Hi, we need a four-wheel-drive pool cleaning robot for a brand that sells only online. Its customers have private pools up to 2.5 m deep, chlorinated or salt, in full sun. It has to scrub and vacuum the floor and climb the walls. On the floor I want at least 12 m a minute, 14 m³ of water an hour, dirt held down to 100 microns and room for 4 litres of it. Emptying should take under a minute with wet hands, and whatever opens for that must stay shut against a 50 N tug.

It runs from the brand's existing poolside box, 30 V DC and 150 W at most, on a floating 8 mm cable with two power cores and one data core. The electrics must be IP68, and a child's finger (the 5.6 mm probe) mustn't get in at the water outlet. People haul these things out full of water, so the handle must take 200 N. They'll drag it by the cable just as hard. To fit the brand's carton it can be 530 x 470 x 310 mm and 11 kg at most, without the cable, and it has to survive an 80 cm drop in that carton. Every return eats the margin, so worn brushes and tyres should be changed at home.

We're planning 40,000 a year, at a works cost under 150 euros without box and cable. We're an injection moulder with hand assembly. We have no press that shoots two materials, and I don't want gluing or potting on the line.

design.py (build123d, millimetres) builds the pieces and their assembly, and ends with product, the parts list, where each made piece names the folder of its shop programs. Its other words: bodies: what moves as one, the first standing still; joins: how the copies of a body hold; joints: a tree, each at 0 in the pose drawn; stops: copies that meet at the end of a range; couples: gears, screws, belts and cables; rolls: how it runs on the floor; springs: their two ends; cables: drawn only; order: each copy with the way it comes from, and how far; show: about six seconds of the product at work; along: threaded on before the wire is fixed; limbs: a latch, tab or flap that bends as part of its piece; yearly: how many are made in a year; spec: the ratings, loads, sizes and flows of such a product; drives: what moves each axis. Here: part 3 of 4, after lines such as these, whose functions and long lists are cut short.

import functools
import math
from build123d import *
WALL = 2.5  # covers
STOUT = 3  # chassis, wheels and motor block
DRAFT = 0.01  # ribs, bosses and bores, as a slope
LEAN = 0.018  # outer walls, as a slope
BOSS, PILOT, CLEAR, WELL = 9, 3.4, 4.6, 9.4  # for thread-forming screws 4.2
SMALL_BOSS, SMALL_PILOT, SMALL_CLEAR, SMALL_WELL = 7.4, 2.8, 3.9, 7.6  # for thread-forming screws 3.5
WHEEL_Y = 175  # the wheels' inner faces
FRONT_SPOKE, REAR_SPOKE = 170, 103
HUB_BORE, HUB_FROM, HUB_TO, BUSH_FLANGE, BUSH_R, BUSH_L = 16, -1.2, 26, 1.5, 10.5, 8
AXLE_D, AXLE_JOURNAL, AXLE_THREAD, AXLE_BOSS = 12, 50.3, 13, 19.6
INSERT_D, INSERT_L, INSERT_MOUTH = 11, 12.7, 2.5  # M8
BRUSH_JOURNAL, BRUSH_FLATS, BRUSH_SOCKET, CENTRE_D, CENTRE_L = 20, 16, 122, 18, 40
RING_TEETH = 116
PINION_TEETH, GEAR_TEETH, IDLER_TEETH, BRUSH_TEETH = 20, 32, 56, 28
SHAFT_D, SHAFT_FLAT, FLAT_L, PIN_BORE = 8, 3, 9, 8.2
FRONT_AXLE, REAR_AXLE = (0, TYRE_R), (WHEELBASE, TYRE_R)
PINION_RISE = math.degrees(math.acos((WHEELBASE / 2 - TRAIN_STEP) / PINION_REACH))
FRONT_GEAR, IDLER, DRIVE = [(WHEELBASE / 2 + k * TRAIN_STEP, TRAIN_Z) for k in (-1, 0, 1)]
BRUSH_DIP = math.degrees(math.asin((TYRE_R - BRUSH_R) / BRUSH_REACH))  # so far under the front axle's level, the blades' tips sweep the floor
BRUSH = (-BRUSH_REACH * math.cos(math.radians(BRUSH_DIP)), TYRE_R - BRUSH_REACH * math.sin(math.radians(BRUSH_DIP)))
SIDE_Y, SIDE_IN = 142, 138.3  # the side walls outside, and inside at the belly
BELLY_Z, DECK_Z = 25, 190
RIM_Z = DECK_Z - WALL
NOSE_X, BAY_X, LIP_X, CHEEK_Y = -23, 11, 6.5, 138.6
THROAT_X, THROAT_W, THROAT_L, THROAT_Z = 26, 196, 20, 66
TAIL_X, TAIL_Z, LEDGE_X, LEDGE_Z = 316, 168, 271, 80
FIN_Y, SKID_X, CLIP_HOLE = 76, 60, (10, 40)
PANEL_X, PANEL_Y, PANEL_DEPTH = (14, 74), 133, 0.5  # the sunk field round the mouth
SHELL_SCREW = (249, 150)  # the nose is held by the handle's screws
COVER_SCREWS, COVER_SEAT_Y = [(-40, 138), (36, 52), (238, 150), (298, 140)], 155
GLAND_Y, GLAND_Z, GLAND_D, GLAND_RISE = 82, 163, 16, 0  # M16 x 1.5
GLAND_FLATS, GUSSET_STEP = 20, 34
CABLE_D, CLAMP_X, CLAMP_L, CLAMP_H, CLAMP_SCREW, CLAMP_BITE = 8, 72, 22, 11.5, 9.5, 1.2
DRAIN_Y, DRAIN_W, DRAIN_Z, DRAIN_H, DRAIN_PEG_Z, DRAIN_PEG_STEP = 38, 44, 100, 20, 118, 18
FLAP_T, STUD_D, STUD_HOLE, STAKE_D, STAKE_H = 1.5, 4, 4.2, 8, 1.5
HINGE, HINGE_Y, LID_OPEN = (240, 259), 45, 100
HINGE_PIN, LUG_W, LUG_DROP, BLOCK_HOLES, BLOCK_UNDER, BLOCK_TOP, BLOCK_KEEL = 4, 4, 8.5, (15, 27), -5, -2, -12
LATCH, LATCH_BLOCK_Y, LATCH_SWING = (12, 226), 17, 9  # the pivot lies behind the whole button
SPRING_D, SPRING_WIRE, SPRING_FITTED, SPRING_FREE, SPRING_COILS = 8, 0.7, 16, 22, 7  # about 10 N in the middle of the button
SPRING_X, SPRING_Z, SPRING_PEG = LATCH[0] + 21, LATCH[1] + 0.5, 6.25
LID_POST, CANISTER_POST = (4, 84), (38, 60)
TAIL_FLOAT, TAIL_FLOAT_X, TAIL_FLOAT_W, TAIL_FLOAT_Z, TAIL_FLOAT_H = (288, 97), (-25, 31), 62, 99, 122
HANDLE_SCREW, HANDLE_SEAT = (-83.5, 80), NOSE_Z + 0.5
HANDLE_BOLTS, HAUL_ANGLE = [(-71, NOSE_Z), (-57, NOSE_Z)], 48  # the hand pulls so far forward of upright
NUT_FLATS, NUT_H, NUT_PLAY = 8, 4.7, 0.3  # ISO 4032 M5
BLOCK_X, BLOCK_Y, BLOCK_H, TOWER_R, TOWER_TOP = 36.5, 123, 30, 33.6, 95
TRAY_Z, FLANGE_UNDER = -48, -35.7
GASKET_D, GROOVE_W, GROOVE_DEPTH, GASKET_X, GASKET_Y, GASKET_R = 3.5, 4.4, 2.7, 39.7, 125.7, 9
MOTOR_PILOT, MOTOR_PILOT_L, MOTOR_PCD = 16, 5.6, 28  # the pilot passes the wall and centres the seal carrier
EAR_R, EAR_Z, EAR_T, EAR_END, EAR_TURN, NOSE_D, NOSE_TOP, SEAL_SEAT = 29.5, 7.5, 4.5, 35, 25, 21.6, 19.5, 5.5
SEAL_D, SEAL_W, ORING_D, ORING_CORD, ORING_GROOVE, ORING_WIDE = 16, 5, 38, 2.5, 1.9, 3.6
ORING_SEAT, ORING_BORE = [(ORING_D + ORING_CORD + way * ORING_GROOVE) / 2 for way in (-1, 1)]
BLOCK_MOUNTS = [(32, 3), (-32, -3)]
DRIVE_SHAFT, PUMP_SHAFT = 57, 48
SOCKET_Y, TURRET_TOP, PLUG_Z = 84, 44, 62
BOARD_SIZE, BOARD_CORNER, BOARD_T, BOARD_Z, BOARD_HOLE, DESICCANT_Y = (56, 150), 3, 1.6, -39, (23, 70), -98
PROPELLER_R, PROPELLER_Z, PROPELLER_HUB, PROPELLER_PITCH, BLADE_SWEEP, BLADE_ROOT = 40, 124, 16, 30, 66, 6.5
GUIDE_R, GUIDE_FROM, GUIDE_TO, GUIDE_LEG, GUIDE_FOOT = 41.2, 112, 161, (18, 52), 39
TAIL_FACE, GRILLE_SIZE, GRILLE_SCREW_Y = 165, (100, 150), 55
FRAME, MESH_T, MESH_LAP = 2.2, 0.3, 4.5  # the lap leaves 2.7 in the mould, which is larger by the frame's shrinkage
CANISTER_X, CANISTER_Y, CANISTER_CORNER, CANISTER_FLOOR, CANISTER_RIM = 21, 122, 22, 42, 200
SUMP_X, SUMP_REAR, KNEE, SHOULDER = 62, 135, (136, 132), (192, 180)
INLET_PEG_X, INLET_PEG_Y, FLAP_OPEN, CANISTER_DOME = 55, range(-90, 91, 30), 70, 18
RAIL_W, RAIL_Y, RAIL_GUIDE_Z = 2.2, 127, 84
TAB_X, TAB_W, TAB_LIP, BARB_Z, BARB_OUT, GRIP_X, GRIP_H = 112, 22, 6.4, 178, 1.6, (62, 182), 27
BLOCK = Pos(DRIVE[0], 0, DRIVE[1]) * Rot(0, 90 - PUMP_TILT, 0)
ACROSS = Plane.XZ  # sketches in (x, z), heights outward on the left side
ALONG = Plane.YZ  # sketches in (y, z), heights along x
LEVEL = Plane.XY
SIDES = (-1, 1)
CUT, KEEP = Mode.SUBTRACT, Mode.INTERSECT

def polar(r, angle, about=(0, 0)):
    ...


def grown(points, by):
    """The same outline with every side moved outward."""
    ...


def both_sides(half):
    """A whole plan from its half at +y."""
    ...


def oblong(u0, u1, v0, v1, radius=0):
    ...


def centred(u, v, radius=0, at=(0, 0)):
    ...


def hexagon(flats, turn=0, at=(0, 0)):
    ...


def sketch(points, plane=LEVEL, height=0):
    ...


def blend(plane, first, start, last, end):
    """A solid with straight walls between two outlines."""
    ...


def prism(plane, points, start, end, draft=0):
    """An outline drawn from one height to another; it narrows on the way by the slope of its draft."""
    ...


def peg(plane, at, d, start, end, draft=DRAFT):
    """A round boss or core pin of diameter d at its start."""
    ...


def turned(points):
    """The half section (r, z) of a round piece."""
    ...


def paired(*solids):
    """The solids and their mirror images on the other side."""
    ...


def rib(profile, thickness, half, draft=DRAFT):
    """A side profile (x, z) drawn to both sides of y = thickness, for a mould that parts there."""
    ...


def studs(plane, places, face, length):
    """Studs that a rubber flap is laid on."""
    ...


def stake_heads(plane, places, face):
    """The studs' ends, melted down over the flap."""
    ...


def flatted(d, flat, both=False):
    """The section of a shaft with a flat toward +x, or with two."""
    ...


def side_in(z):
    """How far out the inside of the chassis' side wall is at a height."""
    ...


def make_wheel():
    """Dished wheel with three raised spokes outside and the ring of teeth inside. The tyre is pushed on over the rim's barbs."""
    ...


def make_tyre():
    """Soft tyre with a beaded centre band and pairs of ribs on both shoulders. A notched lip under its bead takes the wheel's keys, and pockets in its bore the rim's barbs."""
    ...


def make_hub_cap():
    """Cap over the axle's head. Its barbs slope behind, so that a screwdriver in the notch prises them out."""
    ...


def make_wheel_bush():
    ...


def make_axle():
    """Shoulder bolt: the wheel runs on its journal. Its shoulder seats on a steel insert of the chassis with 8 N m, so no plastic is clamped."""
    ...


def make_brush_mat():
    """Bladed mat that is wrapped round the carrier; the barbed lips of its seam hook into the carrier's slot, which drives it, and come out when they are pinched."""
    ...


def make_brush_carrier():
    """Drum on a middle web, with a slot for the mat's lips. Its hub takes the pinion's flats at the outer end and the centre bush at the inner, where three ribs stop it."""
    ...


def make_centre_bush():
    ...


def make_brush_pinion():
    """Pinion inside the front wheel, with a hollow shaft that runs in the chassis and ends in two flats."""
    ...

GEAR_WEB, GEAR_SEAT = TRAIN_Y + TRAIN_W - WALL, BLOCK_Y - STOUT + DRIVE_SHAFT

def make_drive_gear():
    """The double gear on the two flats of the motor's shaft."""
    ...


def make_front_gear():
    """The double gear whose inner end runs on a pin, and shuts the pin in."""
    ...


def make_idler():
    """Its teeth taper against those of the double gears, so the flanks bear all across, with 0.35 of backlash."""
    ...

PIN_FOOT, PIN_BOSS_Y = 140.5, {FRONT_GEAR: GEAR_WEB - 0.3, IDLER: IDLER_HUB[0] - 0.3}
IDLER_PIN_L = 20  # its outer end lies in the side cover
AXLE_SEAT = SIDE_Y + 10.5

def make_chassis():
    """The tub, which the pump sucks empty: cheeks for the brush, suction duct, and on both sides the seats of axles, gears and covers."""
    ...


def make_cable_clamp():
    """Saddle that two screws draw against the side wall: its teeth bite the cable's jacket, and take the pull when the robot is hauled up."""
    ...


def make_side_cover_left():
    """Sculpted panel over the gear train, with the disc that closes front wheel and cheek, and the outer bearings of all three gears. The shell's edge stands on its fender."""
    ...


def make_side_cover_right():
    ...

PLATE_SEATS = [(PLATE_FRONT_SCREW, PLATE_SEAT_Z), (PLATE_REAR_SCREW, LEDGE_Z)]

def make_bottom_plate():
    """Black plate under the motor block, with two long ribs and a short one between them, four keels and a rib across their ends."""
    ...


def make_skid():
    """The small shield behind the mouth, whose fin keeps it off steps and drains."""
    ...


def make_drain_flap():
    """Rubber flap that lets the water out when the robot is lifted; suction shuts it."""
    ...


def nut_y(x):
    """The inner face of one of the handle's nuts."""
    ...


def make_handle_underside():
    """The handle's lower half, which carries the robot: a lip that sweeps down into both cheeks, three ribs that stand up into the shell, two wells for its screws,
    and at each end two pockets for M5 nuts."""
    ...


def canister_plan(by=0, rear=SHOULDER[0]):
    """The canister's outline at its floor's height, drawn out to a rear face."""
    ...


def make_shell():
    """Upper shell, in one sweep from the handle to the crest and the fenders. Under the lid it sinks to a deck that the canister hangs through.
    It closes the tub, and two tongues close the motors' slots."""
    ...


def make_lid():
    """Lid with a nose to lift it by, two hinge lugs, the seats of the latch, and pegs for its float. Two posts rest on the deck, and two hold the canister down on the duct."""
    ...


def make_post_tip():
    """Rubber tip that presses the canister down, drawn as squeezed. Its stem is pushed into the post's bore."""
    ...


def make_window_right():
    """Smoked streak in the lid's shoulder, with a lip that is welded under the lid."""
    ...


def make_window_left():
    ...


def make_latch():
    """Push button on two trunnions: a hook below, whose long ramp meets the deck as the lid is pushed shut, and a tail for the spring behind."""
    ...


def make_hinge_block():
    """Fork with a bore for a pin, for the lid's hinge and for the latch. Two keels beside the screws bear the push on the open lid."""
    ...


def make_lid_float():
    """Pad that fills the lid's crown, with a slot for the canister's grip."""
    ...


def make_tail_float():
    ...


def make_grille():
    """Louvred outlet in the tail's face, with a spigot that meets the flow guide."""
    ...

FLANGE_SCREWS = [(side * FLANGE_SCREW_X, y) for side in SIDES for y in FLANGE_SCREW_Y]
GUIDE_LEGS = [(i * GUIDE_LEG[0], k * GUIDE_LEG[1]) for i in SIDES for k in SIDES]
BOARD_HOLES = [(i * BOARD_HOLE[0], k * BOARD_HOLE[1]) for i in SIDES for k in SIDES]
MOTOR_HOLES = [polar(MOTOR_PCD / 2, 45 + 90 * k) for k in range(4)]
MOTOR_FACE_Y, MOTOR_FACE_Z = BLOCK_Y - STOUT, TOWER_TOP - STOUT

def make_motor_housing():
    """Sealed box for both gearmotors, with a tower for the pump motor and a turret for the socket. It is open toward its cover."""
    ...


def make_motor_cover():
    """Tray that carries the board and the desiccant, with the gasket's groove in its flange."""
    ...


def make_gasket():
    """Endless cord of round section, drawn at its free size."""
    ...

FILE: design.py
def make_seal_carrier():
    """Plug over a motor's screws. It is centred on the motor's pilot, in line with the two greased lip seals in its nose. Its O-ring seals radially, so the two ears only retain it."""
    pilot, floor, outer, top = MOTOR_PILOT / 2 + 0.03, SEAL_SEAT - WALL, ORING_BORE - 0.15, EAR_Z + EAR_T
    with BuildPart() as carrier:
        revolve(turned([(4.5, floor), (pilot, floor), (pilot, 0.7), (pilot + 0.5, 0.2), (pilot + 2.2, 0.2), (pilot + 2.3, floor, 0.8), (ORING_SEAT - 2.2, floor, 0.8), (ORING_SEAT - 2.1, 0.2), (ORING_SEAT - 0.4, 0.2),
                        (ORING_SEAT, 0.7), (ORING_SEAT, ORING_WIDE), (outer - 0.05, ORING_WIDE), (outer, EAR_Z), (outer - 0.1, top), (outer - 2.1, top), (outer - 2.2, SEAL_SEAT, 1.2), (NOSE_D / 2 + 0.14, SEAL_SEAT, 1.2),
                        (NOSE_D / 2, NOSE_TOP - 0.6), (NOSE_D / 2 - 0.6, NOSE_TOP), (SEAL_D / 2 + 0.8, NOSE_TOP), (SEAL_D / 2 - 0.03, NOSE_TOP - 2.4), (SEAL_D / 2 - 0.14, SEAL_SEAT), (4.5, SEAL_SEAT)]), Axis.Z)
        with PolarLocations(0, 2):
            add(prism(LEVEL, both_sides([(outer - 1.9, 7), (EAR_END, 5.6, 4.5)]), EAR_Z, top, LEAN))
            add([peg(LEVEL, (EAR_R, 0), SMALL_CLEAR, EAR_Z, EAR_Z + WALL, 0), peg(LEVEL, (EAR_R, 0), SMALL_WELL - 0.4, EAR_Z + WALL, EAR_Z + EAR_T, -LEAN)], mode=CUT)
    return carrier.part


def blade_height(angle):
    return PROPELLER_Z + 9 - PROPELLER_PITCH * angle / 360


def blade_section(angle):
    """A blade's section in the plane through the axis at an angle."""
    share = (2 * angle / BLADE_SWEEP) ** 2
    z, half = blade_height(angle), 1.5 - 0.8 * share
    return Rot(Z=angle) * turned(oblong(BLADE_ROOT, PROPELLER_R - 6 * share**3, z - half, z + half))


def make_propeller():
    seat = MOTOR_FACE_Z + PUMP_SHAFT
    with BuildPart() as propeller:
        blade = Solid.make_loft([blade_section(BLADE_SWEEP * (k / 8 - 0.5)).outer_wire() for k in range(9)])
        add(peg(LEVEL, (0, 0), PROPELLER_HUB, PROPELLER_Z, seat + WALL))
        with PolarLocations(0, 3):
            add(blade)
        loft([LEVEL.offset(PROPELLER_Z) * flatted(SHAFT_D + 0.44, SHAFT_FLAT + 0.18), LEVEL.offset(seat) * flatted(SHAFT_D + 0.14, SHAFT_FLAT + 0.03)], ruled=True, mode=CUT)
        add(peg(LEVEL, (0, 0), 4.5, seat, seat + WALL, 0), mode=CUT)
    return propeller.part


def make_flow_guide():
    """Bell-mouthed nozzle round the propeller. It stands on four hollow legs, and two posts take the grille."""
    plate = GUIDE_FROM + WALL
    with BuildPart() as guide:
        add(prism(LEVEL, centred(2 * GUIDE_LEG[0] + 19, 2 * GUIDE_LEG[1] + 22, 9), GUIDE_FROM, plate, LEAN))
        revolve(turned([(0, GUIDE_FROM), (49, GUIDE_FROM), (48.9, plate), (GUIDE_R + 2.9, plate + 1.5, 4), (GUIDE_R + 2.4, GUIDE_TO), (0, GUIDE_TO)]), Axis.Z)
        add([peg(LEVEL, at, 14.6, GUIDE_FROM, GUIDE_FOOT) for at in GUIDE_LEGS] + paired(peg(LEVEL, (0, GRILLE_SCREW_Y), 9.6, plate, GUIDE_TO)))
        revolve(turned([(0, GUIDE_FROM - 1), (47, GUIDE_FROM - 1), (47, GUIDE_FROM), (GUIDE_R + 0.5, GUIDE_FROM + 1, 5), (GUIDE_R, GUIDE_TO), (0, GUIDE_TO)]), Axis.Z, mode=CUT)
        holes = [peg(LEVEL, at, 10, plate + 2, GUIDE_FOOT + STOUT) for at in GUIDE_LEGS] + [peg(LEVEL, at, CLEAR, GUIDE_FOOT, GUIDE_FOOT + STOUT, 0) for at in GUIDE_LEGS]
        add(holes + paired(peg(LEVEL, (0, GRILLE_SCREW_Y), 5.2, GUIDE_FROM, GUIDE_TO - 12), peg(LEVEL, (0, GRILLE_SCREW_Y), PILOT, GUIDE_TO - 12, GUIDE_TO, 0)), mode=CUT)
    return guide.part


BOARD_PLUGS = {"supply": (-21, 52), "left": (21, -46), "right": (21, 46), "pump": (-21, -46)}
PLUG_POLES = {"supply": 3, "left": 2, "right": 2, "pump": 4}  # the pump's leads take the middle two
PLUG_PITCH, PLUG_W, PLUG_H, PLUG_PIN, PLUG_HOLE, HEADER_H, HEADER_CATCH = 3.96, 8.5, 16.5, 1.14, 1.7, 3.2, 7.4  # JST VH


def plug_pins(poles, at=(0, 0)):
    return [(at[0], at[1] + (k - (poles - 1) / 2) * PLUG_PITCH) for k in range(poles)]


def make_control_board():
    with BuildPart() as board:
        with BuildSketch():
            RectangleRounded(*BOARD_SIZE, BOARD_CORNER)
            with Locations(BOARD_HOLES):
                Circle(1.6, mode=CUT)
            with Locations([pin for name, at in BOARD_PLUGS.items() for pin in plug_pins(PLUG_POLES[name], at)]):
                Circle(PLUG_HOLE / 2, mode=CUT)
        extrude(amount=BOARD_T)
    return board.part


# Canister

CANISTER_FLARE = LEAN * (CANISTER_RIM - CANISTER_FLOOR)
RIM_SIDE, RIM_REAR = CANISTER_Y + CANISTER_FLARE, SHOULDER[0] + 0.3
CANISTER_SIDE = [(5, THROAT_Z), (SUMP_X, THROAT_Z), (SUMP_X + 3, CANISTER_FLOOR), (SUMP_REAR, CANISTER_FLOOR), KNEE, SHOULDER, (RIM_REAR, CANISTER_RIM), (5, CANISTER_RIM)]
DOME_Z = CANISTER_RIM + CANISTER_DOME


def inner_face(a, b):
    """The inside of the canister's wall between two points of its side view: u runs from the middle toward b, v across."""
    along = Vector(b[0] - a[0], 0, b[1] - a[1]).normalized()
    inward = Vector(-along.Z, 0, along.X)
    return Plane(Vector((a[0] + b[0]) / 2, 0, (a[1] + b[1]) / 2) + inward * FRAME, x_dir=along, z_dir=inward)


FRONT_FACE = inner_face((CANISTER_X - CANISTER_FLARE, CANISTER_RIM), (CANISTER_X - LEAN * (THROAT_Z + 8 - CANISTER_FLOOR), THROAT_Z + 8))
FLOOR_FACE, BACK_FACE, SLOPE_FACE = [inner_face(*CANISTER_SIDE[k:k + 2]) for k in (2, 3, 4)]
FLANK_FACE = Plane((0, CANISTER_Y - FRAME - LEAN * CANISTER_FLOOR, 0), x_dir=(1, 0, 0), z_dir=(0, -1, LEAN))
FRONT_MESH, FLOOR_MESH, BACK_MESH, SLOPE_MESH, TOP_MESH = (118, 192), (62, 230), (82, 230), (66, 232), (120, 98)
FLANK_MESH = [(46.5, 71), (66, 71), (69, 46.5), (131, 46.5), (132, 134.5), (187, 182), (187, 195), (46.5, 195)]
TOP_MESH_AT = (122, 66)
SIDE_MESHES = [Location(Plane((0, -FLANK_FACE.origin.Y, 0), x_dir=(1, 0, 0), z_dir=(0, -1, -LEAN)).offset(-MESH_T)), Location(FLANK_FACE)]
TOP_MESHES = [Pos(TOP_MESH_AT[0], side * TOP_MESH_AT[1], DOME_Z + FRAME - MESH_T) for side in SIDES]


def canister_body(wall=0):
    side = CANISTER_SIDE[:-2] + [(SHOULDER[0] + 0.6, CANISTER_RIM + 20), (5, CANISTER_RIM + 20)] if wall else CANISTER_SIDE
    return prism(ACROSS, grown(side, -wall), -140, 140) & prism(LEVEL, canister_plan(-wall, 210), CANISTER_FLOOR, CANISTER_RIM + 10, -LEAN)


def panes(face, size, count):
    """Windows side by side behind one panel of mesh."""
    step = (size[1] - 2 * MESH_LAP + 5) / count
    return [prism(face, centred(size[0] - 2 * MESH_LAP, step - 5, 3, (0, (k - (count - 1) / 2) * step)), 0.2, -FRAME - 0.2, -0.04) for k in range(count)]


def slope_panes():
    half, x = (SLOPE_MESH[0] / 2 - MESH_LAP) * SLOPE_FACE.x_dir.X, SLOPE_FACE.origin.X
    return [prism(LEVEL, oblong(x - half, x + half, y - 26, y + 26, 3), KNEE[1], SHOULDER[1] + 4) for y in (-86, -29, 29, 86)]


FLAP_Z = THROAT_Z + FRAME
INLET_STUDS = LEVEL, [(INLET_PEG_X, y) for y in INLET_PEG_Y], FLAP_Z


def at_tabs(section, width):
    """A section (out from the rim, z) at each tab: one on either side, and one in the middle of the rear edge. The lid's posts hold the front edge."""
    side, rear = [[(rim + out, z) for out, z, *_ in section] for rim in (RIM_SIDE, RIM_REAR)]
    return [*paired(prism(ALONG, side, TAB_X - width / 2, TAB_X + width / 2)), prism(ACROSS, rear, -width / 2, width / 2)]


def make_canister():
    """Filter cage. Its stepped floor sits on the suction duct, and the dirt settles in the sump behind the step."""
    with BuildPart() as canister:
        add(canister_body())
        edge = [(0.4, CANISTER_FLOOR + 6), (RAIL_W / 2, CANISTER_FLOOR + 11), (RAIL_W / 2, BARB_Z - 11)]
        add(paired(prism(ACROSS, [(TAB_X + way * x, z) for way in SIDES for x, z in edge[::way]], CANISTER_Y - 1, RAIL_Y, DRAFT)))
        add(canister_body(FRAME), mode=CUT)
        flank_pane = prism(FLANK_FACE, grown(FLANK_MESH, -MESH_LAP), 0.2, -FRAME - 0.2, -0.04) - prism(FLANK_FACE, centred(11, 180, 0, (TAB_X, 120)), 1, -4, 0.04)
        add([*panes(FRONT_FACE, FRONT_MESH, 3), *panes(FLOOR_FACE, FLOOR_MESH, 4), *panes(BACK_FACE, BACK_MESH, 4), *slope_panes(), *paired(*flank_pane.solids())], mode=CUT)
        add(prism(LEVEL, centred(THROAT_L, THROAT_W, 4, (THROAT_X + THROAT_L / 2, 0)), THROAT_Z - 1, THROAT_Z + 4, LEAN), mode=CUT)
        add(studs(*INLET_STUDS, FLAP_T) + stake_heads(*INLET_STUDS))
        barbs = at_tabs([(-3, BARB_Z), (BARB_OUT, BARB_Z), (BARB_OUT, BARB_Z + 0.6), (-1, BARB_Z + 5.4)], 10)
        add([barb - canister_body(FRAME / 2) for barb in barbs])
    return canister.part


def tab_holes():
    return at_tabs(oblong(-0.2, 3, BARB_Z - 0.1, BARB_Z + 4.4), 11)


def make_canister_top():
    """Domed top with a carrying grip. Three long tabs latch it on the cage, and a finger under each flared end lifts them off with about 5 N."""
    top = DOME_Z + FRAME
    dome = oblong(55, SHOULDER[0] - 2.6, -CANISTER_Y + 0.2, CANISTER_Y - 0.2, 5)
    front, rear, crown = *GRIP_X, top + GRIP_H
    grip = [(front, top - 1), (front + 14, crown, 10), (rear - 14, crown, 10), (rear, top - 1), (rear - 3.6, top - 1), (rear - 16, crown - 3.4, 7), (front + 16, crown - 3.4, 7), (front + 3.6, top - 1)]
    with BuildPart() as lid:
        add(prism(LEVEL, canister_plan(CANISTER_FLARE, RIM_REAR - CANISTER_FLARE), CANISTER_RIM, CANISTER_RIM + FRAME, LEAN))
        lip = canister_plan(CANISTER_FLARE - FRAME - 0.2, RIM_REAR - CANISTER_FLARE)
        add(prism(LEVEL, lip, CANISTER_RIM, CANISTER_RIM - 3, 0.05) - prism(LEVEL, grown(lip, -1.7), CANISTER_RIM, CANISTER_RIM - 3, -LEAN))
        add(prism(LEVEL, dome, CANISTER_RIM + 1, top, 0.05))
        add(prism(LEVEL, grown(dome, -FRAME), CANISTER_RIM, DOME_Z, 0.05), mode=CUT)
        add(paired(prism(LEVEL, centred(TOP_MESH[0] - 2 * MESH_LAP, TOP_MESH[1] - 2 * MESH_LAP, 3, TOP_MESH_AT), DOME_Z - 1, top + 1, LEAN)), mode=CUT)
        with Locations(TOP_MESHES):
            add(make_top_mesh(), mode=CUT)
        add(rib(grip, 0, 12))
        tab = [(-1, CANISTER_RIM + FRAME), (FRAME, CANISTER_RIM + FRAME), (FRAME, BARB_Z - 3), (TAB_LIP, BARB_Z - 7.2), (TAB_LIP - 1.3, BARB_Z - 8.5), (0.4, BARB_Z - 3.8), (0.15, CANISTER_RIM), (-1, CANISTER_RIM)]
        add(at_tabs(tab, TAB_W))
        add(tab_holes(), mode=CUT)
    return lid.part


def mesh(points):
    """A panel of polyester mesh, 100 microns."""
    with BuildPart() as panel:
        extrude(sketch(points), MESH_T, dir=(0, 0, 1))
    return panel.part


def make_front_mesh():
    return mesh(centred(*FRONT_MESH, 3))


def make_floor_mesh():
    return mesh(centred(*FLOOR_MESH, 3))


def make_back_mesh():
    return mesh(centred(*BACK_MESH, 3))


def make_slope_mesh():
    return mesh(centred(*SLOPE_MESH, 3))


def make_side_mesh():
    return mesh([(x, z, 2) for x, z in FLANK_MESH])


def make_top_mesh():
    return mesh(centred(*TOP_MESH, 3))


INLET_FLAP = both_sides([(THROAT_X - 2, THROAT_W / 2 + 1, 2), (THROAT_X + 4, THROAT_W / 2 + 6, 2), (INLET_PEG_X + 6, THROAT_W / 2 + 6, 2)])


def make_inlet_flap():
    """Rubber flap that the flow lifts, and that keeps the dirt in when the pump stops."""
    with BuildPart() as flap:
        extrude(sketch(INLET_FLAP, LEVEL, FLAP_Z), FLAP_T, dir=(0, 0, 1))
        with Locations([(INLET_PEG_X, y, FLAP_Z + FLAP_T) for y in INLET_PEG_Y]):
            Hole(STUD_HOLE / 2)
    return flap.part


# Bought parts


def pan_screw(d, length, head_d, head_h, point):
    with BuildPart() as screw:
        revolve(turned([(0, -length), (d / 2 - point / 2, -length), (d / 2, point - length), (d / 2, 0), (head_d / 2, 0), (head_d / 2, head_h, head_h * 0.55), (0, head_h)]), Axis.Z)
        with PolarLocations(0, 2, angular_range=180):
            add(blend(LEVEL, centred(d, d / 5), head_h + 0.1, centred(d / 4, d / 6), head_h * 0.3), mode=CUT)
    return screw.part


def ring(bore, outside, height):
    with BuildPart() as part:
        revolve(turned(oblong(bore / 2, outside / 2, 0, height)), Axis.Z)
    return part.part


def hex_nut(d, flats, height):
    with BuildPart() as nut:
        add(prism(LEVEL, hexagon(flats), 0, height))
        Hole(d / 2)
    return nut.part


def make_axle_insert():
    """Heat-set insert, relieved at its mouth for the end of the axle's thread. The knurl is drawn plain"""
    r = INSERT_D / 2
    with BuildPart() as insert:
        revolve(turned([(4.1, 0), (r, 0), (r, 1 - INSERT_L), (r - 0.4, -INSERT_L), (4, -INSERT_L), (4, -INSERT_MOUTH), (4.1, -INSERT_MOUTH)]), Axis.Z)
    return insert.part


def dowel(d, length):
    with BuildPart() as pin:
        add(peg(LEVEL, (0, 0), d, 0, length, 0))
        chamfer(pin.edges().filter_by(GeomType.CIRCLE), d / 10)
    return pin.part


def make_hinge_pin():
    """Grooved pin; the three ridges of its middle third are drawn as a collar"""
    with BuildPart() as pin:
        add([dowel(HINGE_PIN, 12), peg(LEVEL, (0, 0), HINGE_PIN + 0.15, 4, 8, 0)])
    return pin.part


def make_o_ring():
    with BuildPart() as o_ring:
        Torus((ORING_D + ORING_CORD) / 2, ORING_CORD / 2)
    return o_ring.part


def make_lip_seal():
    r = SHAFT_D / 2
    with BuildPart() as seal:
        revolve(turned([(r + 0.5, 0), (SEAL_D / 2, 0), (SEAL_D / 2, SEAL_W), (SEAL_D / 2 - 1.2, SEAL_W), (SEAL_D / 2 - 1.2, 1.3), (r + 1.6, 1.3), (r + 1.3, SEAL_W - 0.6), (r + 0.4, SEAL_W - 0.6), (r - 0.15, SEAL_W - 1.6)]), Axis.Z)
    return seal.part


GEARBOX_D, GEARBOX_L, CAN_D, CAN_L, DRIVE_TERMINAL, GEARBOX_RATIO = 42, 36, 38, 48, (12, 5), 30
PUMP_D, PUMP_L, PUMP_TERMINAL, TERMINAL_L = 60, 98, (-20, 5), 4


def motor_face():
    """The tapped holes of a motor's face."""
    return [peg(LEVEL, at, 3, 0, -7, 0) for at in MOTOR_HOLES]


def make_gearbox():
    with BuildPart() as gearbox:
        revolve(turned([(4.03, MOTOR_PILOT_L), (MOTOR_PILOT / 2, MOTOR_PILOT_L), (MOTOR_PILOT / 2, 0), (GEARBOX_D / 2, 0, 1), (GEARBOX_D / 2, -GEARBOX_L, 1), (6, -GEARBOX_L), (6, 3 - GEARBOX_L), (17, 3 - GEARBOX_L), (17, -12), (4.03, -12)]), Axis.Z)
        add(motor_face(), mode=CUT)
    return gearbox.part


def shaft_end(length, flat, flats=1):
    """The flats and the tapped hole at the end of a motor's shaft."""
    return [*(Rot(Z=180 * k) * prism(LEVEL, oblong(SHAFT_FLAT, 5, -5, 5), length - flat, length) for k in range(flats)), peg(LEVEL, (0, 0), 4, length, length - 11, 0)]


def make_gearbox_output():
    """Planet carrier and output shaft."""
    with BuildPart() as output:
        revolve(turned([(0, DRIVE_SHAFT), (3.6, DRIVE_SHAFT), (4, DRIVE_SHAFT - 0.8), (4, -12.1), (16.5, -12.1), (16.5, 3.2 - GEARBOX_L), (4.6, 3.2 - GEARBOX_L), (4.6, -24), (0, -24)]), Axis.Z)
        add(shaft_end(DRIVE_SHAFT, FLAT_L + 1, 2), mode=CUT)
    return output.part


def make_drive_motor():
    """Can, magnets and brush cap."""
    front, back, r = -GEARBOX_L, -GEARBOX_L - CAN_L, CAN_D / 2
    with BuildPart() as motor:
        revolve(turned([(2.03, front), (r, front, 1), (r, back, 1.5), (0, back), (0, back + 1), (2.03, back + 1), (2.03, back + 5), (r - 1.5, back + 5), (r - 1.5, back + 14), (13.5, back + 14),
                        (13.5, front - 6), (r - 1.5, front - 6), (r - 1.5, front - 3), (2.03, front - 3)]), Axis.Z)
        add([prism(LEVEL, centred(0.8, 4.8, 0, (DRIVE_TERMINAL[0], side * DRIVE_TERMINAL[1])), back, back - TERMINAL_L) for side in SIDES])
    return motor.part


def make_drive_rotor():
    """Commutator, armature and sun pinion."""
    front, back = -GEARBOX_L, -GEARBOX_L - CAN_L
    with BuildPart() as rotor:
        revolve(turned([(0, back + 1.1), (2, back + 1.1), (2, back + 5.1), (5, back + 5.1), (5, back + 12), (13, back + 15), (13, front - 7), (4, front - 3.1), (2, front - 3.1), (2, front + 1),
                        (4.2, front + 1), (4.2, -24.5), (0, -24.5)]), Axis.Z)
    return rotor.part

def make_pump_motor():
    """Can, magnets and both end shields with their ball bearings."""
    r = PUMP_D / 2
    with BuildPart() as motor:
        revolve(turned([(4.03, MOTOR_PILOT_L), (MOTOR_PILOT / 2, MOTOR_PILOT_L), (MOTOR_PILOT / 2, 0), (r, 0, 1), (r, 12 - PUMP_L), (r - 2, 12 - PUMP_L), (r - 3, -PUMP_L, 2), (0, -PUMP_L), (0, 1.5 - PUMP_L), (4.03, 1.5 - PUMP_L),
                        (4.03, 8 - PUMP_L), (r - 6, 8 - PUMP_L), (r - 6, 28 - PUMP_L), (20, 28 - PUMP_L), (20, -18), (r - 3, -18), (r - 3, -9), (4.03, -9)]), Axis.Z)
        add(motor_face(), mode=CUT)
        add([prism(LEVEL, centred(0.8, 6.3, 0, (PUMP_TERMINAL[0], side * PUMP_TERMINAL[1])), -PUMP_L, -PUMP_L - TERMINAL_L) for side in SIDES])
    return motor.part


def make_pump_rotor():
    """Shaft, armature and commutator."""
    with BuildPart() as rotor:
        revolve(turned([(0, PUMP_SHAFT), (3.6, PUMP_SHAFT), (4, PUMP_SHAFT - 0.8), (4, -9.1), (6, -9.1), (17, -13), (19.4, -19), (19.4, 29 - PUMP_L), (16, 23 - PUMP_L), (9, 21 - PUMP_L),
                        (9, 8.1 - PUMP_L), (4, 8.1 - PUMP_L), (4, 1.6 - PUMP_L), (0, 1.6 - PUMP_L)]), Axis.Z)
        add(shaft_end(PUMP_SHAFT, PUMP_SHAFT + MOTOR_FACE_Z - PROPELLER_Z + 1), mode=CUT)
    return rotor.part


def board_header(poles):
    """A header's posts, and the wall with the barb that keys and holds its plug."""
    x = PLUG_W / 2
    with BuildPart() as header:
        add(prism(LEVEL, centred(PLUG_W, poles * PLUG_PITCH), 0, HEADER_H))
        add(prism(ACROSS, [(x - 1, 0), (x, 0), (x, HEADER_CATCH), (x + 0.6, HEADER_CATCH), (x, HEADER_CATCH + 2), (x - 1, HEADER_CATCH + 2)], -2.5, 2.5))
        add([prism(LEVEL, centred(PLUG_PIN, PLUG_PIN, 0, at), -3.7, 10.9) for at in plug_pins(poles)])
    return header.part


def lead_plug(poles):
    """The plug on a set of leads, with its latch."""
    x, hook = PLUG_W / 2, HEADER_CATCH - 0.1
    latch = [(x - 2, 14), (x + 1.6, 14), (x + 1.6, hook - 2), (x + 0.8, hook - 2), (x + 0.1, hook), (x + 0.7, hook), (x + 0.7, 13), (x - 2, 13)]
    with BuildPart() as plug:
        add([prism(LEVEL, oblong(-x, x - 1.1, -poles * PLUG_PITCH / 2, poles * PLUG_PITCH / 2), HEADER_H, PLUG_H), prism(ACROSS, latch, -2.5, 2.5)])
        add([prism(LEVEL, centred(PLUG_PIN, PLUG_PIN, 0, at), HEADER_H, 11.5) for at in plug_pins(poles)], mode=CUT)
    return plug.part


SOCKET_FLANGE, SOCKET_PIN_Z, SOCKET_PIN_STEP = 3, -13, 4


def make_socket():
    with BuildPart() as socket:
        revolve(turned([(0, -10), (GLAND_D / 2, -10), (GLAND_D / 2, 0), (11, 0), (11, SOCKET_FLANGE), (7, SOCKET_FLANGE), (7, 10), (0, 10)]), Axis.Z)
        add([peg(LEVEL, (0, k * SOCKET_PIN_STEP), 2, -10, SOCKET_PIN_Z, 0) for k in (-1, 0, 1)])
    return socket.part


PLUG_REACH = 22


def make_plug():
    """Angled plug on the cable's end, with its coupling nut."""
    rise = PLUG_Z - TURRET_TOP
    with BuildPart() as plug:
        revolve(turned([(7, SOCKET_FLANGE), (10.5, SOCKET_FLANGE), (10.5, 11), (8, 11), (8, rise + 7, 3), (0, rise + 7), (0, 10.2), (7, 10.2)]), Axis.Z)
        add(peg(ACROSS, (0, rise), 13, 0, -PLUG_REACH, 0.04))
    return plug.part


GLAND_BEND, GLAND_NUT = 28, 14


def make_gland():
    """Elbow gland; z points out of the wall, and it bends toward +x."""
    mouth = Plane((GLAND_BEND, 0, 5 + GLAND_BEND), z_dir=(1, 0, 0))
    bend = Axis((GLAND_BEND, 0, 5), (0, 1, 0))
    disc = lambda d: LEVEL.offset(5) * Face(Wire.make_circle(d / 2))
    with BuildPart() as gland:
        add([peg(LEVEL, (0, 0), GLAND_D, 0, -10, 0), prism(LEVEL, hexagon(GLAND_FLATS), 0, 5)])
        revolve(disc(15), bend, 90)
        add(peg(mouth, (0, 0), 19, 0, GLAND_NUT, 0.12))
        revolve(disc(CABLE_D + 0.6), bend, 90, mode=CUT)
        add([peg(LEVEL, (0, 0), CABLE_D + 0.6, 5, -10, -0.08), peg(mouth, (0, 0), CABLE_D + 0.6, 0, GLAND_NUT, 0.01)], mode=CUT)
    return gland.part


def make_desiccant():
    """Capsule in a cup of the tray; the gearbox over it keeps it there."""
    with BuildPart() as capsule:
        revolve(turned([(0, 0), (15, 0, 1), (15, 23.5, 1), (0, 23.5)]), Axis.Z)
    return capsule.part


def make_latch_spring():
    return ring(SPRING_D - 2 * SPRING_WIRE, SPRING_D, SPRING_FITTED)


# Where things stand


def outboard(side, at, angle=0, y=0):
    """A place on one side, with z pointing outward and x turned by an angle in the side view."""
    u, v = polar(1, angle)
    return Location(Plane((at[0], side * y, at[1]), x_dir=(u, 0, v), z_dir=(0, side, 0)))


def downward(x, y, z):
    """The place of a screw that goes in from below."""
    return Pos(x, y, z) * Rot(X=180)


def in_ring(ring_angle, toward, teeth):
    """How a pinion stands that lies in a wheel's ring toward an angle."""
    return toward + (ring_angle - toward) * RING_TEETH / teeth


def next_in_train(angle, teeth, following):
    return 180 + 180 / following - angle * teeth / following


BRUSH_ANGLE = in_ring(FRONT_SPOKE, 180 + BRUSH_DIP, BRUSH_TEETH)
FRONT_GEAR_ANGLE = in_ring(FRONT_SPOKE, PINION_RISE, PINION_TEETH)
IDLER_ANGLE = next_in_train(FRONT_GEAR_ANGLE, GEAR_TEETH, IDLER_TEETH)
DRIVE_ANGLE = next_in_train(IDLER_ANGLE, IDLER_TEETH, GEAR_TEETH)
REAR_MESHED = 180 - PINION_RISE + (DRIVE_ANGLE - 180 + PINION_RISE) * PINION_TEETH / RING_TEETH
REAR_ANGLE = REAR_MESHED + round((REAR_SPOKE - REAR_MESHED) * RING_TEETH / 360) * 360 / RING_TEETH
CORNERS = [(side, axle, angle) for axle, angle in ((FRONT_AXLE, FRONT_SPOKE), (REAR_AXLE, REAR_ANGLE)) for side in SIDES]
WHEELS = [outboard(*corner, WHEEL_Y) for corner in CORNERS]
BRUSHES = [outboard(side, BRUSH, BRUSH_ANGLE) for side in SIDES]
GEARMOTORS = [BLOCK * outboard(side, (0, 0), -90, MOTOR_FACE_Y) for side in SIDES]
PUMP = BLOCK * Pos(0, 0, MOTOR_FACE_Z)
CARRIERS = [*(BLOCK * outboard(side, (0, 0), -EAR_TURN, BLOCK_Y) for side in SIDES), BLOCK * Pos(0, 0, TOWER_TOP) * Rot(Z=90)]
ON_BOARD = BLOCK * Pos(0, 0, BOARD_Z + BOARD_T)
SOCKET = BLOCK * Pos(0, SOCKET_Y, TURRET_TOP)
GLAND = Location(Plane((NOSE_X, GLAND_Y, GLAND_Z), x_dir=(0, *polar(1, 180 - GLAND_RISE)), z_dir=(-1, 0, 0)))
HINGE_BLOCKS = [Pos(pivot[0], side * y, pivot[1]) for pivot, y in ((HINGE, HINGE_Y), (LATCH, LATCH_BLOCK_Y)) for side in SIDES]
CLAMP = Location(Plane((CLAMP_X, side_in(GLAND_Z), GLAND_Z), x_dir=(1, 0, 0), z_dir=(0, 1, -DRAFT)))
MOTOR_PLUGS = [ON_BOARD * Pos(*BOARD_PLUGS[motor]) for motor in ("left", "right")]
WASHER_T = 0.8

if __name__ == "__main__":
    wheel, tyre, hub_cap, wheel_bush, axle = make_wheel(), make_tyre(), make_hub_cap(), make_wheel_bush(), make_axle()
    brush_mat, brush_carrier, brush_pinion = make_brush_mat(), make_brush_carrier(), make_brush_pinion()
    front_gear, drive_gear, idler, seal_carrier, hinge_block = make_front_gear(), make_drive_gear(), make_idler(), make_seal_carrier(), make_hinge_block()
    tail_float, drain_flap, side_mesh, top_mesh, post_tip = make_tail_float(), make_drain_flap(), make_side_mesh(), make_top_mesh(), make_post_tip()
    gearbox, gearbox_output, drive_motor, drive_rotor = make_gearbox(), make_gearbox_output(), make_drive_motor(), make_drive_rotor()
    lip_seal, o_ring, motor_header, motor_plug = make_lip_seal(), make_o_ring(), board_header(PLUG_POLES["left"]), lead_plug(PLUG_POLES["left"])
    long_screw, short_screw, small_screw = pan_screw(4.2, 16, 8, 3.4, 3.3), pan_screw(4.2, 13, 8, 3.4, 3.3), pan_screw(3.5, 10, 6.6, 2.9, 2.8)
    board_screw, motor_screw, shaft_screw, handle_bolt = pan_screw(2.9, 8, 5.5, 2.4, 2.3), pan_screw(3, 8, 5.6, 2.4, 0.4), pan_screw(4, 12, 8, 3.1, 0.5), pan_screw(5, 12, 9.5, 3.7, 0.6)
    axle_insert, shaft_washer, handle_nut, gland_nut = make_axle_insert(), ring(4.3, 9, WASHER_T), hex_nut(5, NUT_FLATS, NUT_H), hex_nut(GLAND_D, GLAND_FLATS, 5)
    gear_pin, idler_pin, hinge_pin = dowel(SHAFT_D, 35), dowel(SHAFT_D, IDLER_PIN_L), make_hinge_pin()
    shaft_ends = [*(outboard(side, DRIVE, 0, GEAR_SEAT + WALL) for side in SIDES), PUMP * Pos(0, 0, PUMP_SHAFT + WALL)]
    assembly = Compound(children=[
        Pos() * make_chassis(),  # Chassis-1
        Pos() * make_side_cover_left(),  # Left side cover-1
        Pos() * make_side_cover_right(),  # Right side cover-1
        *[outboard(side, at, 0, COVER_SEAT_Y + WALL) * short_screw for side in SIDES for at in COVER_SCREWS],  # Cover screw
        Pos() * make_bottom_plate(),  # Bottom plate-1
        *[downward(x, side * y, seat - WALL) * long_screw for (x, y), seat in PLATE_SEATS for side in SIDES],  # Plate screw
        Pos(SKID_X, 0, BELLY_Z + PANEL_DEPTH) * make_skid(),  # Skid-1
        downward(SKID_X, 0, BELLY_Z + PANEL_DEPTH - WALL) * small_screw,  # Skid screw-1
        *[Location(ALONG) * Pos(side * DRAIN_Y, DRAIN_PEG_Z, TAIL_X) * drain_flap for side in SIDES],  # Drain flap
        Pos() * make_handle_underside(),  # Handle underside-1
        *[downward(HANDLE_SCREW[0], side * HANDLE_SCREW[1], HANDLE_SEAT - WALL) * small_screw for side in SIDES],  # Handle screw
        *[outboard(side, at, 90, nut_y(at[0])) * handle_nut for side in SIDES for at in HANDLE_BOLTS],  # Handle nut
        *[outboard(side, at, 0, SIDE_Y) * handle_bolt for side in SIDES for at in HANDLE_BOLTS],  # Handle bolt
        Pos() * make_shell(),  # Shell-1
        *[downward(SHELL_SCREW[0], side * SHELL_SCREW[1], RIM_Z - STOUT) * long_screw for side in SIDES],  # Shell screw
        Pos() * make_lid(),  # Lid-1
        Pos() * make_window_left(),  # Left window-1
        Pos() * make_window_right(),  # Right window-1
        Pos() * make_latch(),  # Latch-1
        Pos(SPRING_X, 0, SPRING_Z) * make_latch_spring(),  # Latch spring-1
        *[place * hinge_block for place in HINGE_BLOCKS],  # Hinge block
        *[place * downward(x, 0, BLOCK_UNDER) * small_screw for place in HINGE_BLOCKS for x in BLOCK_HOLES],  # Hinge screw
        *[outboard(side, HINGE, 0, HINGE_Y - 6) * hinge_pin for side in SIDES],  # Hinge pin
        Pos() * make_lid_float(),  # Lid float-1
        *[Pos(CANISTER_POST[0], side * CANISTER_POST[1], CANISTER_RIM + FRAME) * post_tip for side in SIDES],  # Post tip
        *[Pos(TAIL_FLOAT[0], side * TAIL_FLOAT[1], TAIL_FLOAT_Z) * tail_float for side in SIDES],  # Tail float
        BLOCK * make_grille(),  # Grille-1
        *[BLOCK * Pos(0, side * GRILLE_SCREW_Y, TAIL_FACE + WALL) * long_screw for side in SIDES],  # Grille screw
        *[place * wheel for place in WHEELS],  # Wheel
        *[place * tyre for place in WHEELS],  # Tyre
        *[place * hub_cap for place in WHEELS],  # Hub cap
        *[place * end * wheel_bush for place in WHEELS for end in (Pos(0, 0, HUB_FROM), downward(0, 0, HUB_TO))],  # Wheel bush
        *[outboard(side, at, 0, AXLE_SEAT + AXLE_JOURNAL) * axle for side, at, _ in CORNERS],  # Axle
        *[outboard(side, at, 0, AXLE_SEAT) * axle_insert for side, at, _ in CORNERS],  # Axle insert
        *[place * brush_mat for place in BRUSHES],  # Brush mat
        *[place * brush_carrier for place in BRUSHES],  # Brush carrier
        *[place * brush_pinion for place in BRUSHES],  # Brush pinion
        *[place * Pos(0, 0, BRUSH_SOCKET + STOUT) * long_screw for place in BRUSHES],  # Brush screw
        outboard(1, BRUSH) * make_centre_bush(),  # Centre bush-1
        *[outboard(side, FRONT_GEAR, FRONT_GEAR_ANGLE) * front_gear for side in SIDES],  # Front gear
        *[outboard(side, DRIVE, DRIVE_ANGLE) * drive_gear for side in SIDES],  # Drive gear
        *[outboard(side, IDLER, IDLER_ANGLE) * idler for side in SIDES],  # Idler
        *[outboard(side, FRONT_GEAR, 0, PIN_FOOT) * gear_pin for side in SIDES],  # Gear pin
        *[outboard(side, IDLER, 0, PIN_FOOT) * idler_pin for side in SIDES],  # Idler pin
        *[place * shaft_washer for place in shaft_ends],  # Shaft washer
        *[place * Pos(0, 0, WASHER_T) * shaft_screw for place in shaft_ends],  # Shaft screw
        BLOCK * make_motor_housing(),  # Motor housing-1
        BLOCK * make_motor_cover(),  # Motor cover-1
        BLOCK * Pos(0, 0, -BLOCK_H - GROOVE_DEPTH / 2) * make_gasket(),  # Gasket-1
        *[BLOCK * downward(*at, FLANGE_UNDER) * long_screw for at in FLANGE_SCREWS],  # Flange screw
        *[BLOCK * outboard(side, at, 0, SIDE_Y) * long_screw for side in SIDES for at in BLOCK_MOUNTS],  # Block screw
        *[place * gearbox for place in GEARMOTORS],  # Gearbox
        *[outboard(side, DRIVE, DRIVE_ANGLE, MOTOR_FACE_Y) * gearbox_output for side in SIDES],  # Gearbox output
        *[place * drive_motor for place in GEARMOTORS],  # Drive motor
        *[place * drive_rotor for place in GEARMOTORS],  # Drive rotor
        PUMP * make_pump_motor(),  # Pump motor-1
        PUMP * make_pump_rotor(),  # Pump rotor-1
        *[place * Pos(*at, STOUT) * motor_screw for place in (*GEARMOTORS, PUMP) for at in MOTOR_HOLES],  # Motor screw
        *[place * seal_carrier for place in CARRIERS],  # Seal carrier
        *[place * Pos(0, 0, ORING_WIDE / 2) * o_ring for place in CARRIERS],  # O-ring
        *[place * Pos(0, 0, SEAL_SEAT + k * SEAL_W) * lip_seal for place in CARRIERS for k in range(2)],  # Lip seal
        *[place * Pos(side * EAR_R, 0, EAR_Z + WALL) * small_screw for place in CARRIERS for side in SIDES],  # Carrier screw
        BLOCK * Pos(0, 0, BOARD_Z) * make_control_board(),  # Control board-1
        *[ON_BOARD * Pos(*at) * board_screw for at in BOARD_HOLES],  # Board screw
        ON_BOARD * Pos(*BOARD_PLUGS["supply"]) * board_header(PLUG_POLES["supply"]),  # Supply connector-1
        *[place * motor_header for place in MOTOR_PLUGS],  # Motor connector
        ON_BOARD * Pos(*BOARD_PLUGS["supply"]) * lead_plug(PLUG_POLES["supply"]),  # Supply plug-1
        ON_BOARD * Pos(*BOARD_PLUGS["pump"]) * board_header(PLUG_POLES["pump"]),  # Pump connector-1
        ON_BOARD * Pos(*BOARD_PLUGS["pump"]) * lead_plug(PLUG_POLES["pump"]),  # Pump plug-1
        *[place * motor_plug for place in MOTOR_PLUGS],  # Motor plug
        BLOCK * Pos(0, DESICCANT_Y, TRAY_Z + STOUT) * make_desiccant(),  # Desiccant-1
        SOCKET * make_socket(),  # Socket-1
        SOCKET * downward(0, 0, -STOUT) * gland_nut,  # Socket nut-1
        SOCKET * make_plug(),  # Cable plug-1
        GLAND * make_gland(),  # Cable gland-1
        GLAND * downward(0, 0, -3.3) * gland_nut,  # Gland nut-1
        CLAMP * make_cable_clamp(),  # Cable clamp-1
        *[outboard(1, (CLAMP_X, GLAND_Z + way * CLAMP_SCREW), 0, SIDE_Y) * short_screw for way in SIDES],  # Clamp screw
        BLOCK * make_propeller(),  # Propeller-1
        BLOCK * make_flow_guide(),  # Flow guide-1
        *[BLOCK * Pos(*at, GUIDE_FOOT + STOUT) * short_screw for at in GUIDE_LEGS],  # Guide screw
        Pos() * make_canister(),  # Canister-1
        Pos() * make_canister_top(),  # Canister top-1
        Location(FRONT_FACE) * make_front_mesh(),  # Front mesh-1
        Location(FLOOR_FACE) * make_floor_mesh(),  # Floor mesh-1
        Location(BACK_FACE) * make_back_mesh(),  # Back mesh-1
        Location(SLOPE_FACE) * make_slope_mesh(),  # Slope mesh-1
        *[place * side_mesh for place in SIDE_MESHES],  # Side mesh
        *[place * top_mesh for place in TOP_MESHES],  # Top mesh
        Pos() * make_inlet_flap(),  # Inlet flap-1
    ])


def copies(name, *numbers):
    return [f"{name}-{n}" for n in numbers]


def made(folder, material, finish, **more):
    return {"folder": folder, "material": material, "finish": finish, **more}


def stainless(size):
    return {"bought": size, "material": "stainless steel 316", "finish": "stainless steel"}


def spot(place, *point):
    return [round(v, 2) for v in (place * Pos(*point)).position]


def heading(place, *way):
    return [round(v, 4) for v in (place * Pos(*way)).position - place.position]


def put(names, way=None, travel=None, **more):
    return {"put": names, **({"from": way, "travel": travel} if way else {}), **more}


def tapped(d, pitch, start, end):
    return {"male": False, "d": d, "pitch": pitch, "from": start, "to": end}


BLUE, DEEP_BLUE, BLACK, WHITE = "#174a9c plastic", "#143a80 plastic", "#1c1c1e plastic", "#e8e6dc plastic"
GEARMOTOR = "DC motor 24 V 15 W with planetary gearbox 30:1, 42 mm"  # flange and long shaft are ordered to drawing, as are the pump motor's
PUMP_MOTOR = "DC motor 24 V 80 W 2800 rpm with thermal cut-out, 60 mm"
FACE_THREADS = [tapped(3, 0.5, [*at, 0], [*at, -7]) for at in MOTOR_HOLES]
UP, DOWN, AHEAD, BEHIND = [0, 0, 1], [0, 0, -1], [-1, 0, 0], [1, 0, 0]
JET, INTAKE = heading(BLOCK, 0, 0, 1), heading(BLOCK, 0, 0, -1)
HANDS = [(1, "left", -1), (2, "right", 1)]
RING_RATIO = RING_TEETH / PINION_TEETH

pieces = {
    "Chassis": made("chassis", "ASA", BLUE, set=True),
    "Left side cover": made("side_cover_left", "ASA", BLUE),
    "Right side cover": made("side_cover_right", "ASA", BLUE),
    "Bottom plate": made("bottom_plate", "PP", BLACK),
    "Skid": made("skid", "acetal (POM)", BLACK),
    "Drain flap": made("drain_flap", "rubber EPDM", "black rubber"),
    "Cable clamp": made("cable_clamp", "acetal (POM)", BLACK),
    "Handle underside": made("handle_underside", "ASA", BLUE),
    "Shell": made("shell", "ASA", BLUE),
    "Lid": made("lid", "ASA", BLUE),
    "Left window": made("window_left", "acrylic", "#8d949c plastic"),
    "Right window": made("window_right", "acrylic", "#8d949c plastic"),
    "Latch": made("latch", "acetal (POM)", "#e3d929 plastic"),
    "Latch spring": made("latch_spring", "stainless steel 316", "stainless steel"),
    "Hinge block": made("hinge_block", "acetal (POM)", BLACK),
    "Lid float": made("lid_float", "foam", WHITE),
    "Post tip": made("post_tip", "rubber EPDM", "black rubber"),
    "Tail float": made("tail_float", "foam", WHITE),
    "Grille": made("grille", "ASA", BLACK),
    "Wheel": made("wheel", "ASA", BLACK),
    "Tyre": made("tyre", "TPU", "#a3a3a1 plastic"),
    "Hub cap": made("hub_cap", "acetal (POM)", BLACK),
    "Wheel bush": made("wheel_bush", "acetal (POM)", WHITE),
    "Axle": made("axle", "stainless steel 316", "stainless steel", threads=[{"male": True, "d": 8, "pitch": 1.25, "from": [0, 0, -AXLE_JOURNAL - 2], "to": [0, 0, -AXLE_JOURNAL - AXLE_THREAD]}]),
    "Brush mat": made("brush_mat", "TPE", DEEP_BLUE),
    "Brush carrier": made("brush_carrier", "ABS", DEEP_BLUE),
    "Brush pinion": made("brush_pinion", "acetal (POM)", WHITE),
    "Centre bush": made("centre_bush", "acetal (POM)", DEEP_BLUE),
    "Drive gear": made("drive_gear", "acetal (POM)", BLACK),
    "Front gear": made("front_gear", "acetal (POM)", BLACK),
    "Idler": made("idler", "acetal (POM)", WHITE),  # nylon would swell in the pool and jam the train
    "Motor housing": made("motor_housing", "PP-GF30", BLACK),
    "Motor cover": made("motor_cover", "PP-GF30", BLACK),
    "Gasket": made("gasket", "rubber EPDM", "black rubber"),
    "Seal carrier": made("seal_carrier", "acetal (POM)", WHITE),
    "Control board": made("control_board", "FR4", "#1f6b3a plastic"),
    "Propeller": made("propeller", "PP-GF30", "#e6dc9a plastic"),
    "Flow guide": made("flow_guide", "ABS", BLACK),
    "Canister": made("canister", "PP", "#3a3d42 plastic", set=True),
    "Canister top": made("canister_top", "PP", "#3a3d42 plastic"),
    **{f"{face} mesh": made(f"{face.lower()}_mesh", "fabric", "white fabric") for face in ("Front", "Floor", "Back", "Slope", "Side", "Top")},
    "Inlet flap": made("inlet_flap", "rubber EPDM", "black rubber"),
    "Gearbox": {"bought": GEARMOTOR, "finish": "grey plastic", "grams": 170, "threads": FACE_THREADS},
    "Gearbox output": {"bought": GEARMOTOR, "finish": "stainless steel", "grams": 110, "threads": [tapped(4, 0.7, [0, 0, DRIVE_SHAFT], [0, 0, DRIVE_SHAFT - 11])]},
    "Drive motor": {"bought": GEARMOTOR, "finish": "zinc steel", "grams": 140},
    "Drive rotor": {"bought": GEARMOTOR, "finish": "copper", "grams": 90},
    "Pump motor": {"bought": PUMP_MOTOR, "finish": "blackened steel", "grams": 800, "threads": FACE_THREADS},
    "Pump rotor": {"bought": PUMP_MOTOR, "finish": "copper", "grams": 480, "threads": [tapped(4, 0.7, [0, 0, PUMP_SHAFT], [0, 0, PUMP_SHAFT - 11])]},
    "Lip seal": {"bought": "rotary shaft seal 8 x 16 x 5, NBR", "material": "rubber NBR", "finish": "black rubber", "grams": 1},
    "O-ring": {"bought": "ORING 38x2.5", "material": "rubber NBR"},
    "Supply connector": {"bought": "JST VH header, 3 poles, 10 A", "material": "PA6", "finish": WHITE, "grams": 1},
    "Motor connector": {"bought": "JST VH header, 2 poles, 10 A", "material": "PA6", "finish": WHITE, "grams": 1},
    "Supply plug": {"bought": "JST VH keyed plug, 3 poles, 10 A", "material": "PA6", "finish": WHITE, "grams": 1},
    "Motor plug": {"bought": "JST VH keyed plug, 2 poles, 10 A", "material": "PA6", "finish": WHITE, "grams": 1},
    "Pump connector": {"bought": "JST VH header, 4 poles, 10 A", "material": "PA6", "finish": WHITE, "grams": 1},
    "Pump plug": {"bought": "JST VH keyed plug, 4 poles, 10 A", "material": "PA6", "finish": WHITE, "grams": 1},
    "Desiccant": {"bought": "silica gel capsule 30 x 23.5", "material": "HDPE", "finish": "#c89a62 plastic", "grams": 13},
    "Socket": {"bought": "panel socket M16, 3 poles, 10 A, IP68, with seal", "material": "PA6", "finish": BLACK, "grams": 10,
               "threads": [{"male": True, "d": GLAND_D, "pitch": 1.5, "from": [0, 0, 0], "to": [0, 0, -10]}, {"male": True, "d": 14, "pitch": 1, "from": [0, 0, SOCKET_FLANGE], "to": [0, 0, 10]}]},
    "Cable plug": {"bought": "angled keyed cable plug, 3 poles, 10 A, IP68", "material": "PA6", "finish": BLACK, "grams": 14, "threads": [tapped(14, 1, [0, 0, SOCKET_FLANGE], [0, 0, 10])]},
    "Cable gland": {"bought": "elbow cable gland M16x1.5 with strain relief", "material": "PA6", "finish": "#38383a plastic", "grams": 12,
                    "threads": [{"male": True, "d": GLAND_D, "pitch": 1.5, "from": [0, 0, 0], "to": [0, 0, -10]}]},
    **{name: {"bought": "gland lock nut M16x1.5", "material": "PA6", "finish": BLACK, "grams": 1, "threads": [tapped(GLAND_D, 1.5, [0, 0, 0], [0, 0, 5])]} for name in ("Socket nut", "Gland nut")},
    **{f"{use} screw": stainless("TAPPING 4.2x16") for use in ("Plate", "Shell", "Grille", "Brush", "Flange", "Block")},
    **{f"{use} screw": stainless("TAPPING 4.2x13") for use in ("Cover", "Guide", "Clamp")},
    **{f"{use} screw": stainless("TAPPING 3.5x10") for use in ("Skid", "Handle", "Hinge", "Carrier")},
    "Board screw": stainless("TAPPING 2.9x8"),
    # Motor screws, shaft screws, handle bolts and axles come with a locking patch, which their names leave out
    "Motor screw": stainless("ISO7045 M3x8"),
    "Shaft screw": stainless("ISO7045 M4x12"),
    "Shaft washer": stainless("ISO7089 M4"),
    "Handle bolt": stainless("ISO7045 M5x12"),
    "Handle nut": stainless("ISO4032 M5"),
    "Axle insert": {**stainless("knurled heat-set insert M8 x 12.7"), "grams": 4, "threads": [tapped(8, 1.25, [0, 0, -INSERT_MOUTH], [0, 0, -INSERT_L])]},
    "Gear pin": stainless("ISO2338 8x35"),
    "Idler pin": stainless(f"ISO2338 8x{IDLER_PIN_L}"),
    "Hinge pin": stainless("centre-grooved pin ISO 8742, 4 x 12"),
}

CAGE_MESH = ["Front mesh-1", "Floor mesh-1", "Back mesh-1", "Slope mesh-1", "Side mesh-1", "Side mesh-2"]
HEADERS, PLUGS = [[f"Supply {part}-1", f"Pump {part}-1", *copies(f"Motor {part}", 1, 2)] for part in ("connector", "plug")]
bodies = {
    "frame": ["Chassis-1"],
    "propeller": ["Propeller-1", "Pump rotor-1", "Shaft washer-3", "Shaft screw-3"],
    "lid": ["Lid-1", "Left window-1", "Right window-1", "Lid float-1", *copies("Post tip", 1, 2), *copies("Hinge pin", 1, 2), *copies("Hinge block", 3, 4), *copies("Hinge screw", 5, 6, 7, 8), "Latch spring-1"],
    "latch": ["Latch-1"],
    "canister": ["Canister-1", "Canister top-1", *CAGE_MESH, *copies("Top mesh", 1, 2), "Inlet flap-1"],
}
joins = [
    *[[f"Tyre-{n}", f"Wheel-{n}", "press"] for n in (1, 2, 3, 4)],
    *[[f"Hub cap-{n}", f"Wheel-{n}", "snap"] for n in (1, 2, 3, 4)],
    *[[f"Wheel bush-{n}", f"Wheel-{(n + 1) // 2}", "press"] for n in range(1, 9)],
    *[[f"Axle insert-{n}", "Chassis-1", "press"] for n in (1, 2, 3, 4)],
    *[[f"Lip seal-{n}", f"Seal carrier-{(n + 1) // 2}", "press"] for n in range(1, 7)],
    *[[header, "Control board-1", "solder"] for header in HEADERS],
    *[[plug, header, "snap"] for plug, header in zip(PLUGS, HEADERS)],
    *[[panel, "Canister-1", "overmould"] for panel in CAGE_MESH],
    ["Left window-1", "Lid-1", "weld"], ["Right window-1", "Lid-1", "weld"],  # by ultrasound
    ["Canister top-1", "Canister-1", "snap"], ["Canister-1", "Inlet flap-1", "stake"], ["Desiccant-1", "Motor cover-1", "press"], ["Lid float-1", "Lid-1", "press"],
]
joints, couples, drives = [], [], []
for n, hand, side in HANDS:
    wheel_parts = lambda k: [f"Wheel-{k}", f"Tyre-{k}", f"Hub cap-{k}", *copies("Wheel bush", 2 * k - 1, 2 * k)]
    for name, parts, at, y in (("rear wheel", wheel_parts(n + 2), REAR_AXLE, WHEEL_Y + 12), ("front wheel", wheel_parts(n), FRONT_AXLE, WHEEL_Y + 12),
                               ("drive shaft", [f"Gearbox output-{n}", f"Drive gear-{n}", f"Shaft washer-{n}", f"Shaft screw-{n}"], DRIVE, MOTOR_FACE_Y - 5),
                               ("rotor", [f"Drive rotor-{n}"], DRIVE, MOTOR_FACE_Y - GEARBOX_L - 2), ("idler", [f"Idler-{n}"], IDLER, GEAR_WEB), ("front gear", [f"Front gear-{n}"], FRONT_GEAR, 160),
                               ("brush", [f"Brush {part}-{n}" for part in ("carrier", "mat", "pinion", "screw")], BRUSH, 155)):
        bodies[f"{hand} {name}"] = parts
        joints.append({"name": f"{hand} {name}", "type": "hinge", "on": "frame", "moves": f"{hand} {name}", "at": [at[0], side * y, at[1]], "axis": [0, -1, 0]})
    for follows, drive, ratio, between in (("drive shaft", "rear wheel", RING_RATIO, [f"Drive gear-{n}", f"Wheel-{n + 2}"]),
                                           ("idler", "drive shaft", -GEAR_TEETH / IDLER_TEETH, [f"Idler-{n}", f"Drive gear-{n}"]),
                                           ("front gear", "idler", -IDLER_TEETH / GEAR_TEETH, [f"Front gear-{n}", f"Idler-{n}"]),
                                           ("front wheel", "front gear", 1 / RING_RATIO, [f"Wheel-{n}", f"Front gear-{n}"]),
                                           ("brush", "front wheel", RING_TEETH / BRUSH_TEETH, [f"Brush pinion-{n}", f"Wheel-{n}"])):
        couples.append({"follows": f"{hand} {follows}", "drive": f"{hand} {drive}", "ratio": ratio, "between": between})
    couples.append({"follows": f"{hand} rotor", "drive": f"{hand} drive shaft", "ratio": GEARBOX_RATIO, "between": [f"Drive rotor-{n}", f"Gearbox output-{n}"], "unit": True})
    drives.append({"joint": f"{hand} rear wheel", "by": [f"Drive motor-{n}", f"Drive rotor-{n}"], "rated": 2.6, "peak": 6.1, "speed": 150})
    joins += [[f"Brush mat-{n}", f"Brush carrier-{n}", "press"], [f"Gear pin-{n}", "Chassis-1", "press"], [f"Idler pin-{n}", "Chassis-1", "press"], [f"Hinge pin-{n}", "Lid-1", "press"],
              ["Chassis-1", f"Drain flap-{n}", "stake"], [f"Tail float-{n}", "Shell-1", "press"], [f"Post tip-{n}", "Lid-1", "press"], [f"Top mesh-{n}", "Canister top-1", "overmould"]]
joints += [
    {"name": "propeller", "type": "hinge", "on": "frame", "moves": "propeller", "at": spot(PUMP, 0, 0, -4), "axis": JET},
    {"name": "lid", "type": "hinge", "on": "frame", "moves": "lid", "at": [HINGE[0], 0, HINGE[1]], "axis": [0, 1, 0], "range": [0, LID_OPEN], "after": {"latch": LATCH_SWING}, "holds_by": "hand"},
    {"name": "latch", "type": "hinge", "on": "lid", "moves": "latch", "at": [LATCH[0], 0, LATCH[1]], "axis": [0, -1, 0], "range": [0, LATCH_SWING]},
    {"name": "canister", "type": "slide", "on": "frame", "moves": "canister", "at": [100, 0, DECK_Z], "axis": UP, "range": [0, 240], "comes_out": True, "holds_by": "hand", "after": {"latch": LATCH_SWING, "lid": LID_OPEN}},
]
drives.append({"joint": "propeller", "by": ["Pump motor-1", "Pump rotor-1"], "rated": 0.27, "peak": 0.33, "speed": 16800})
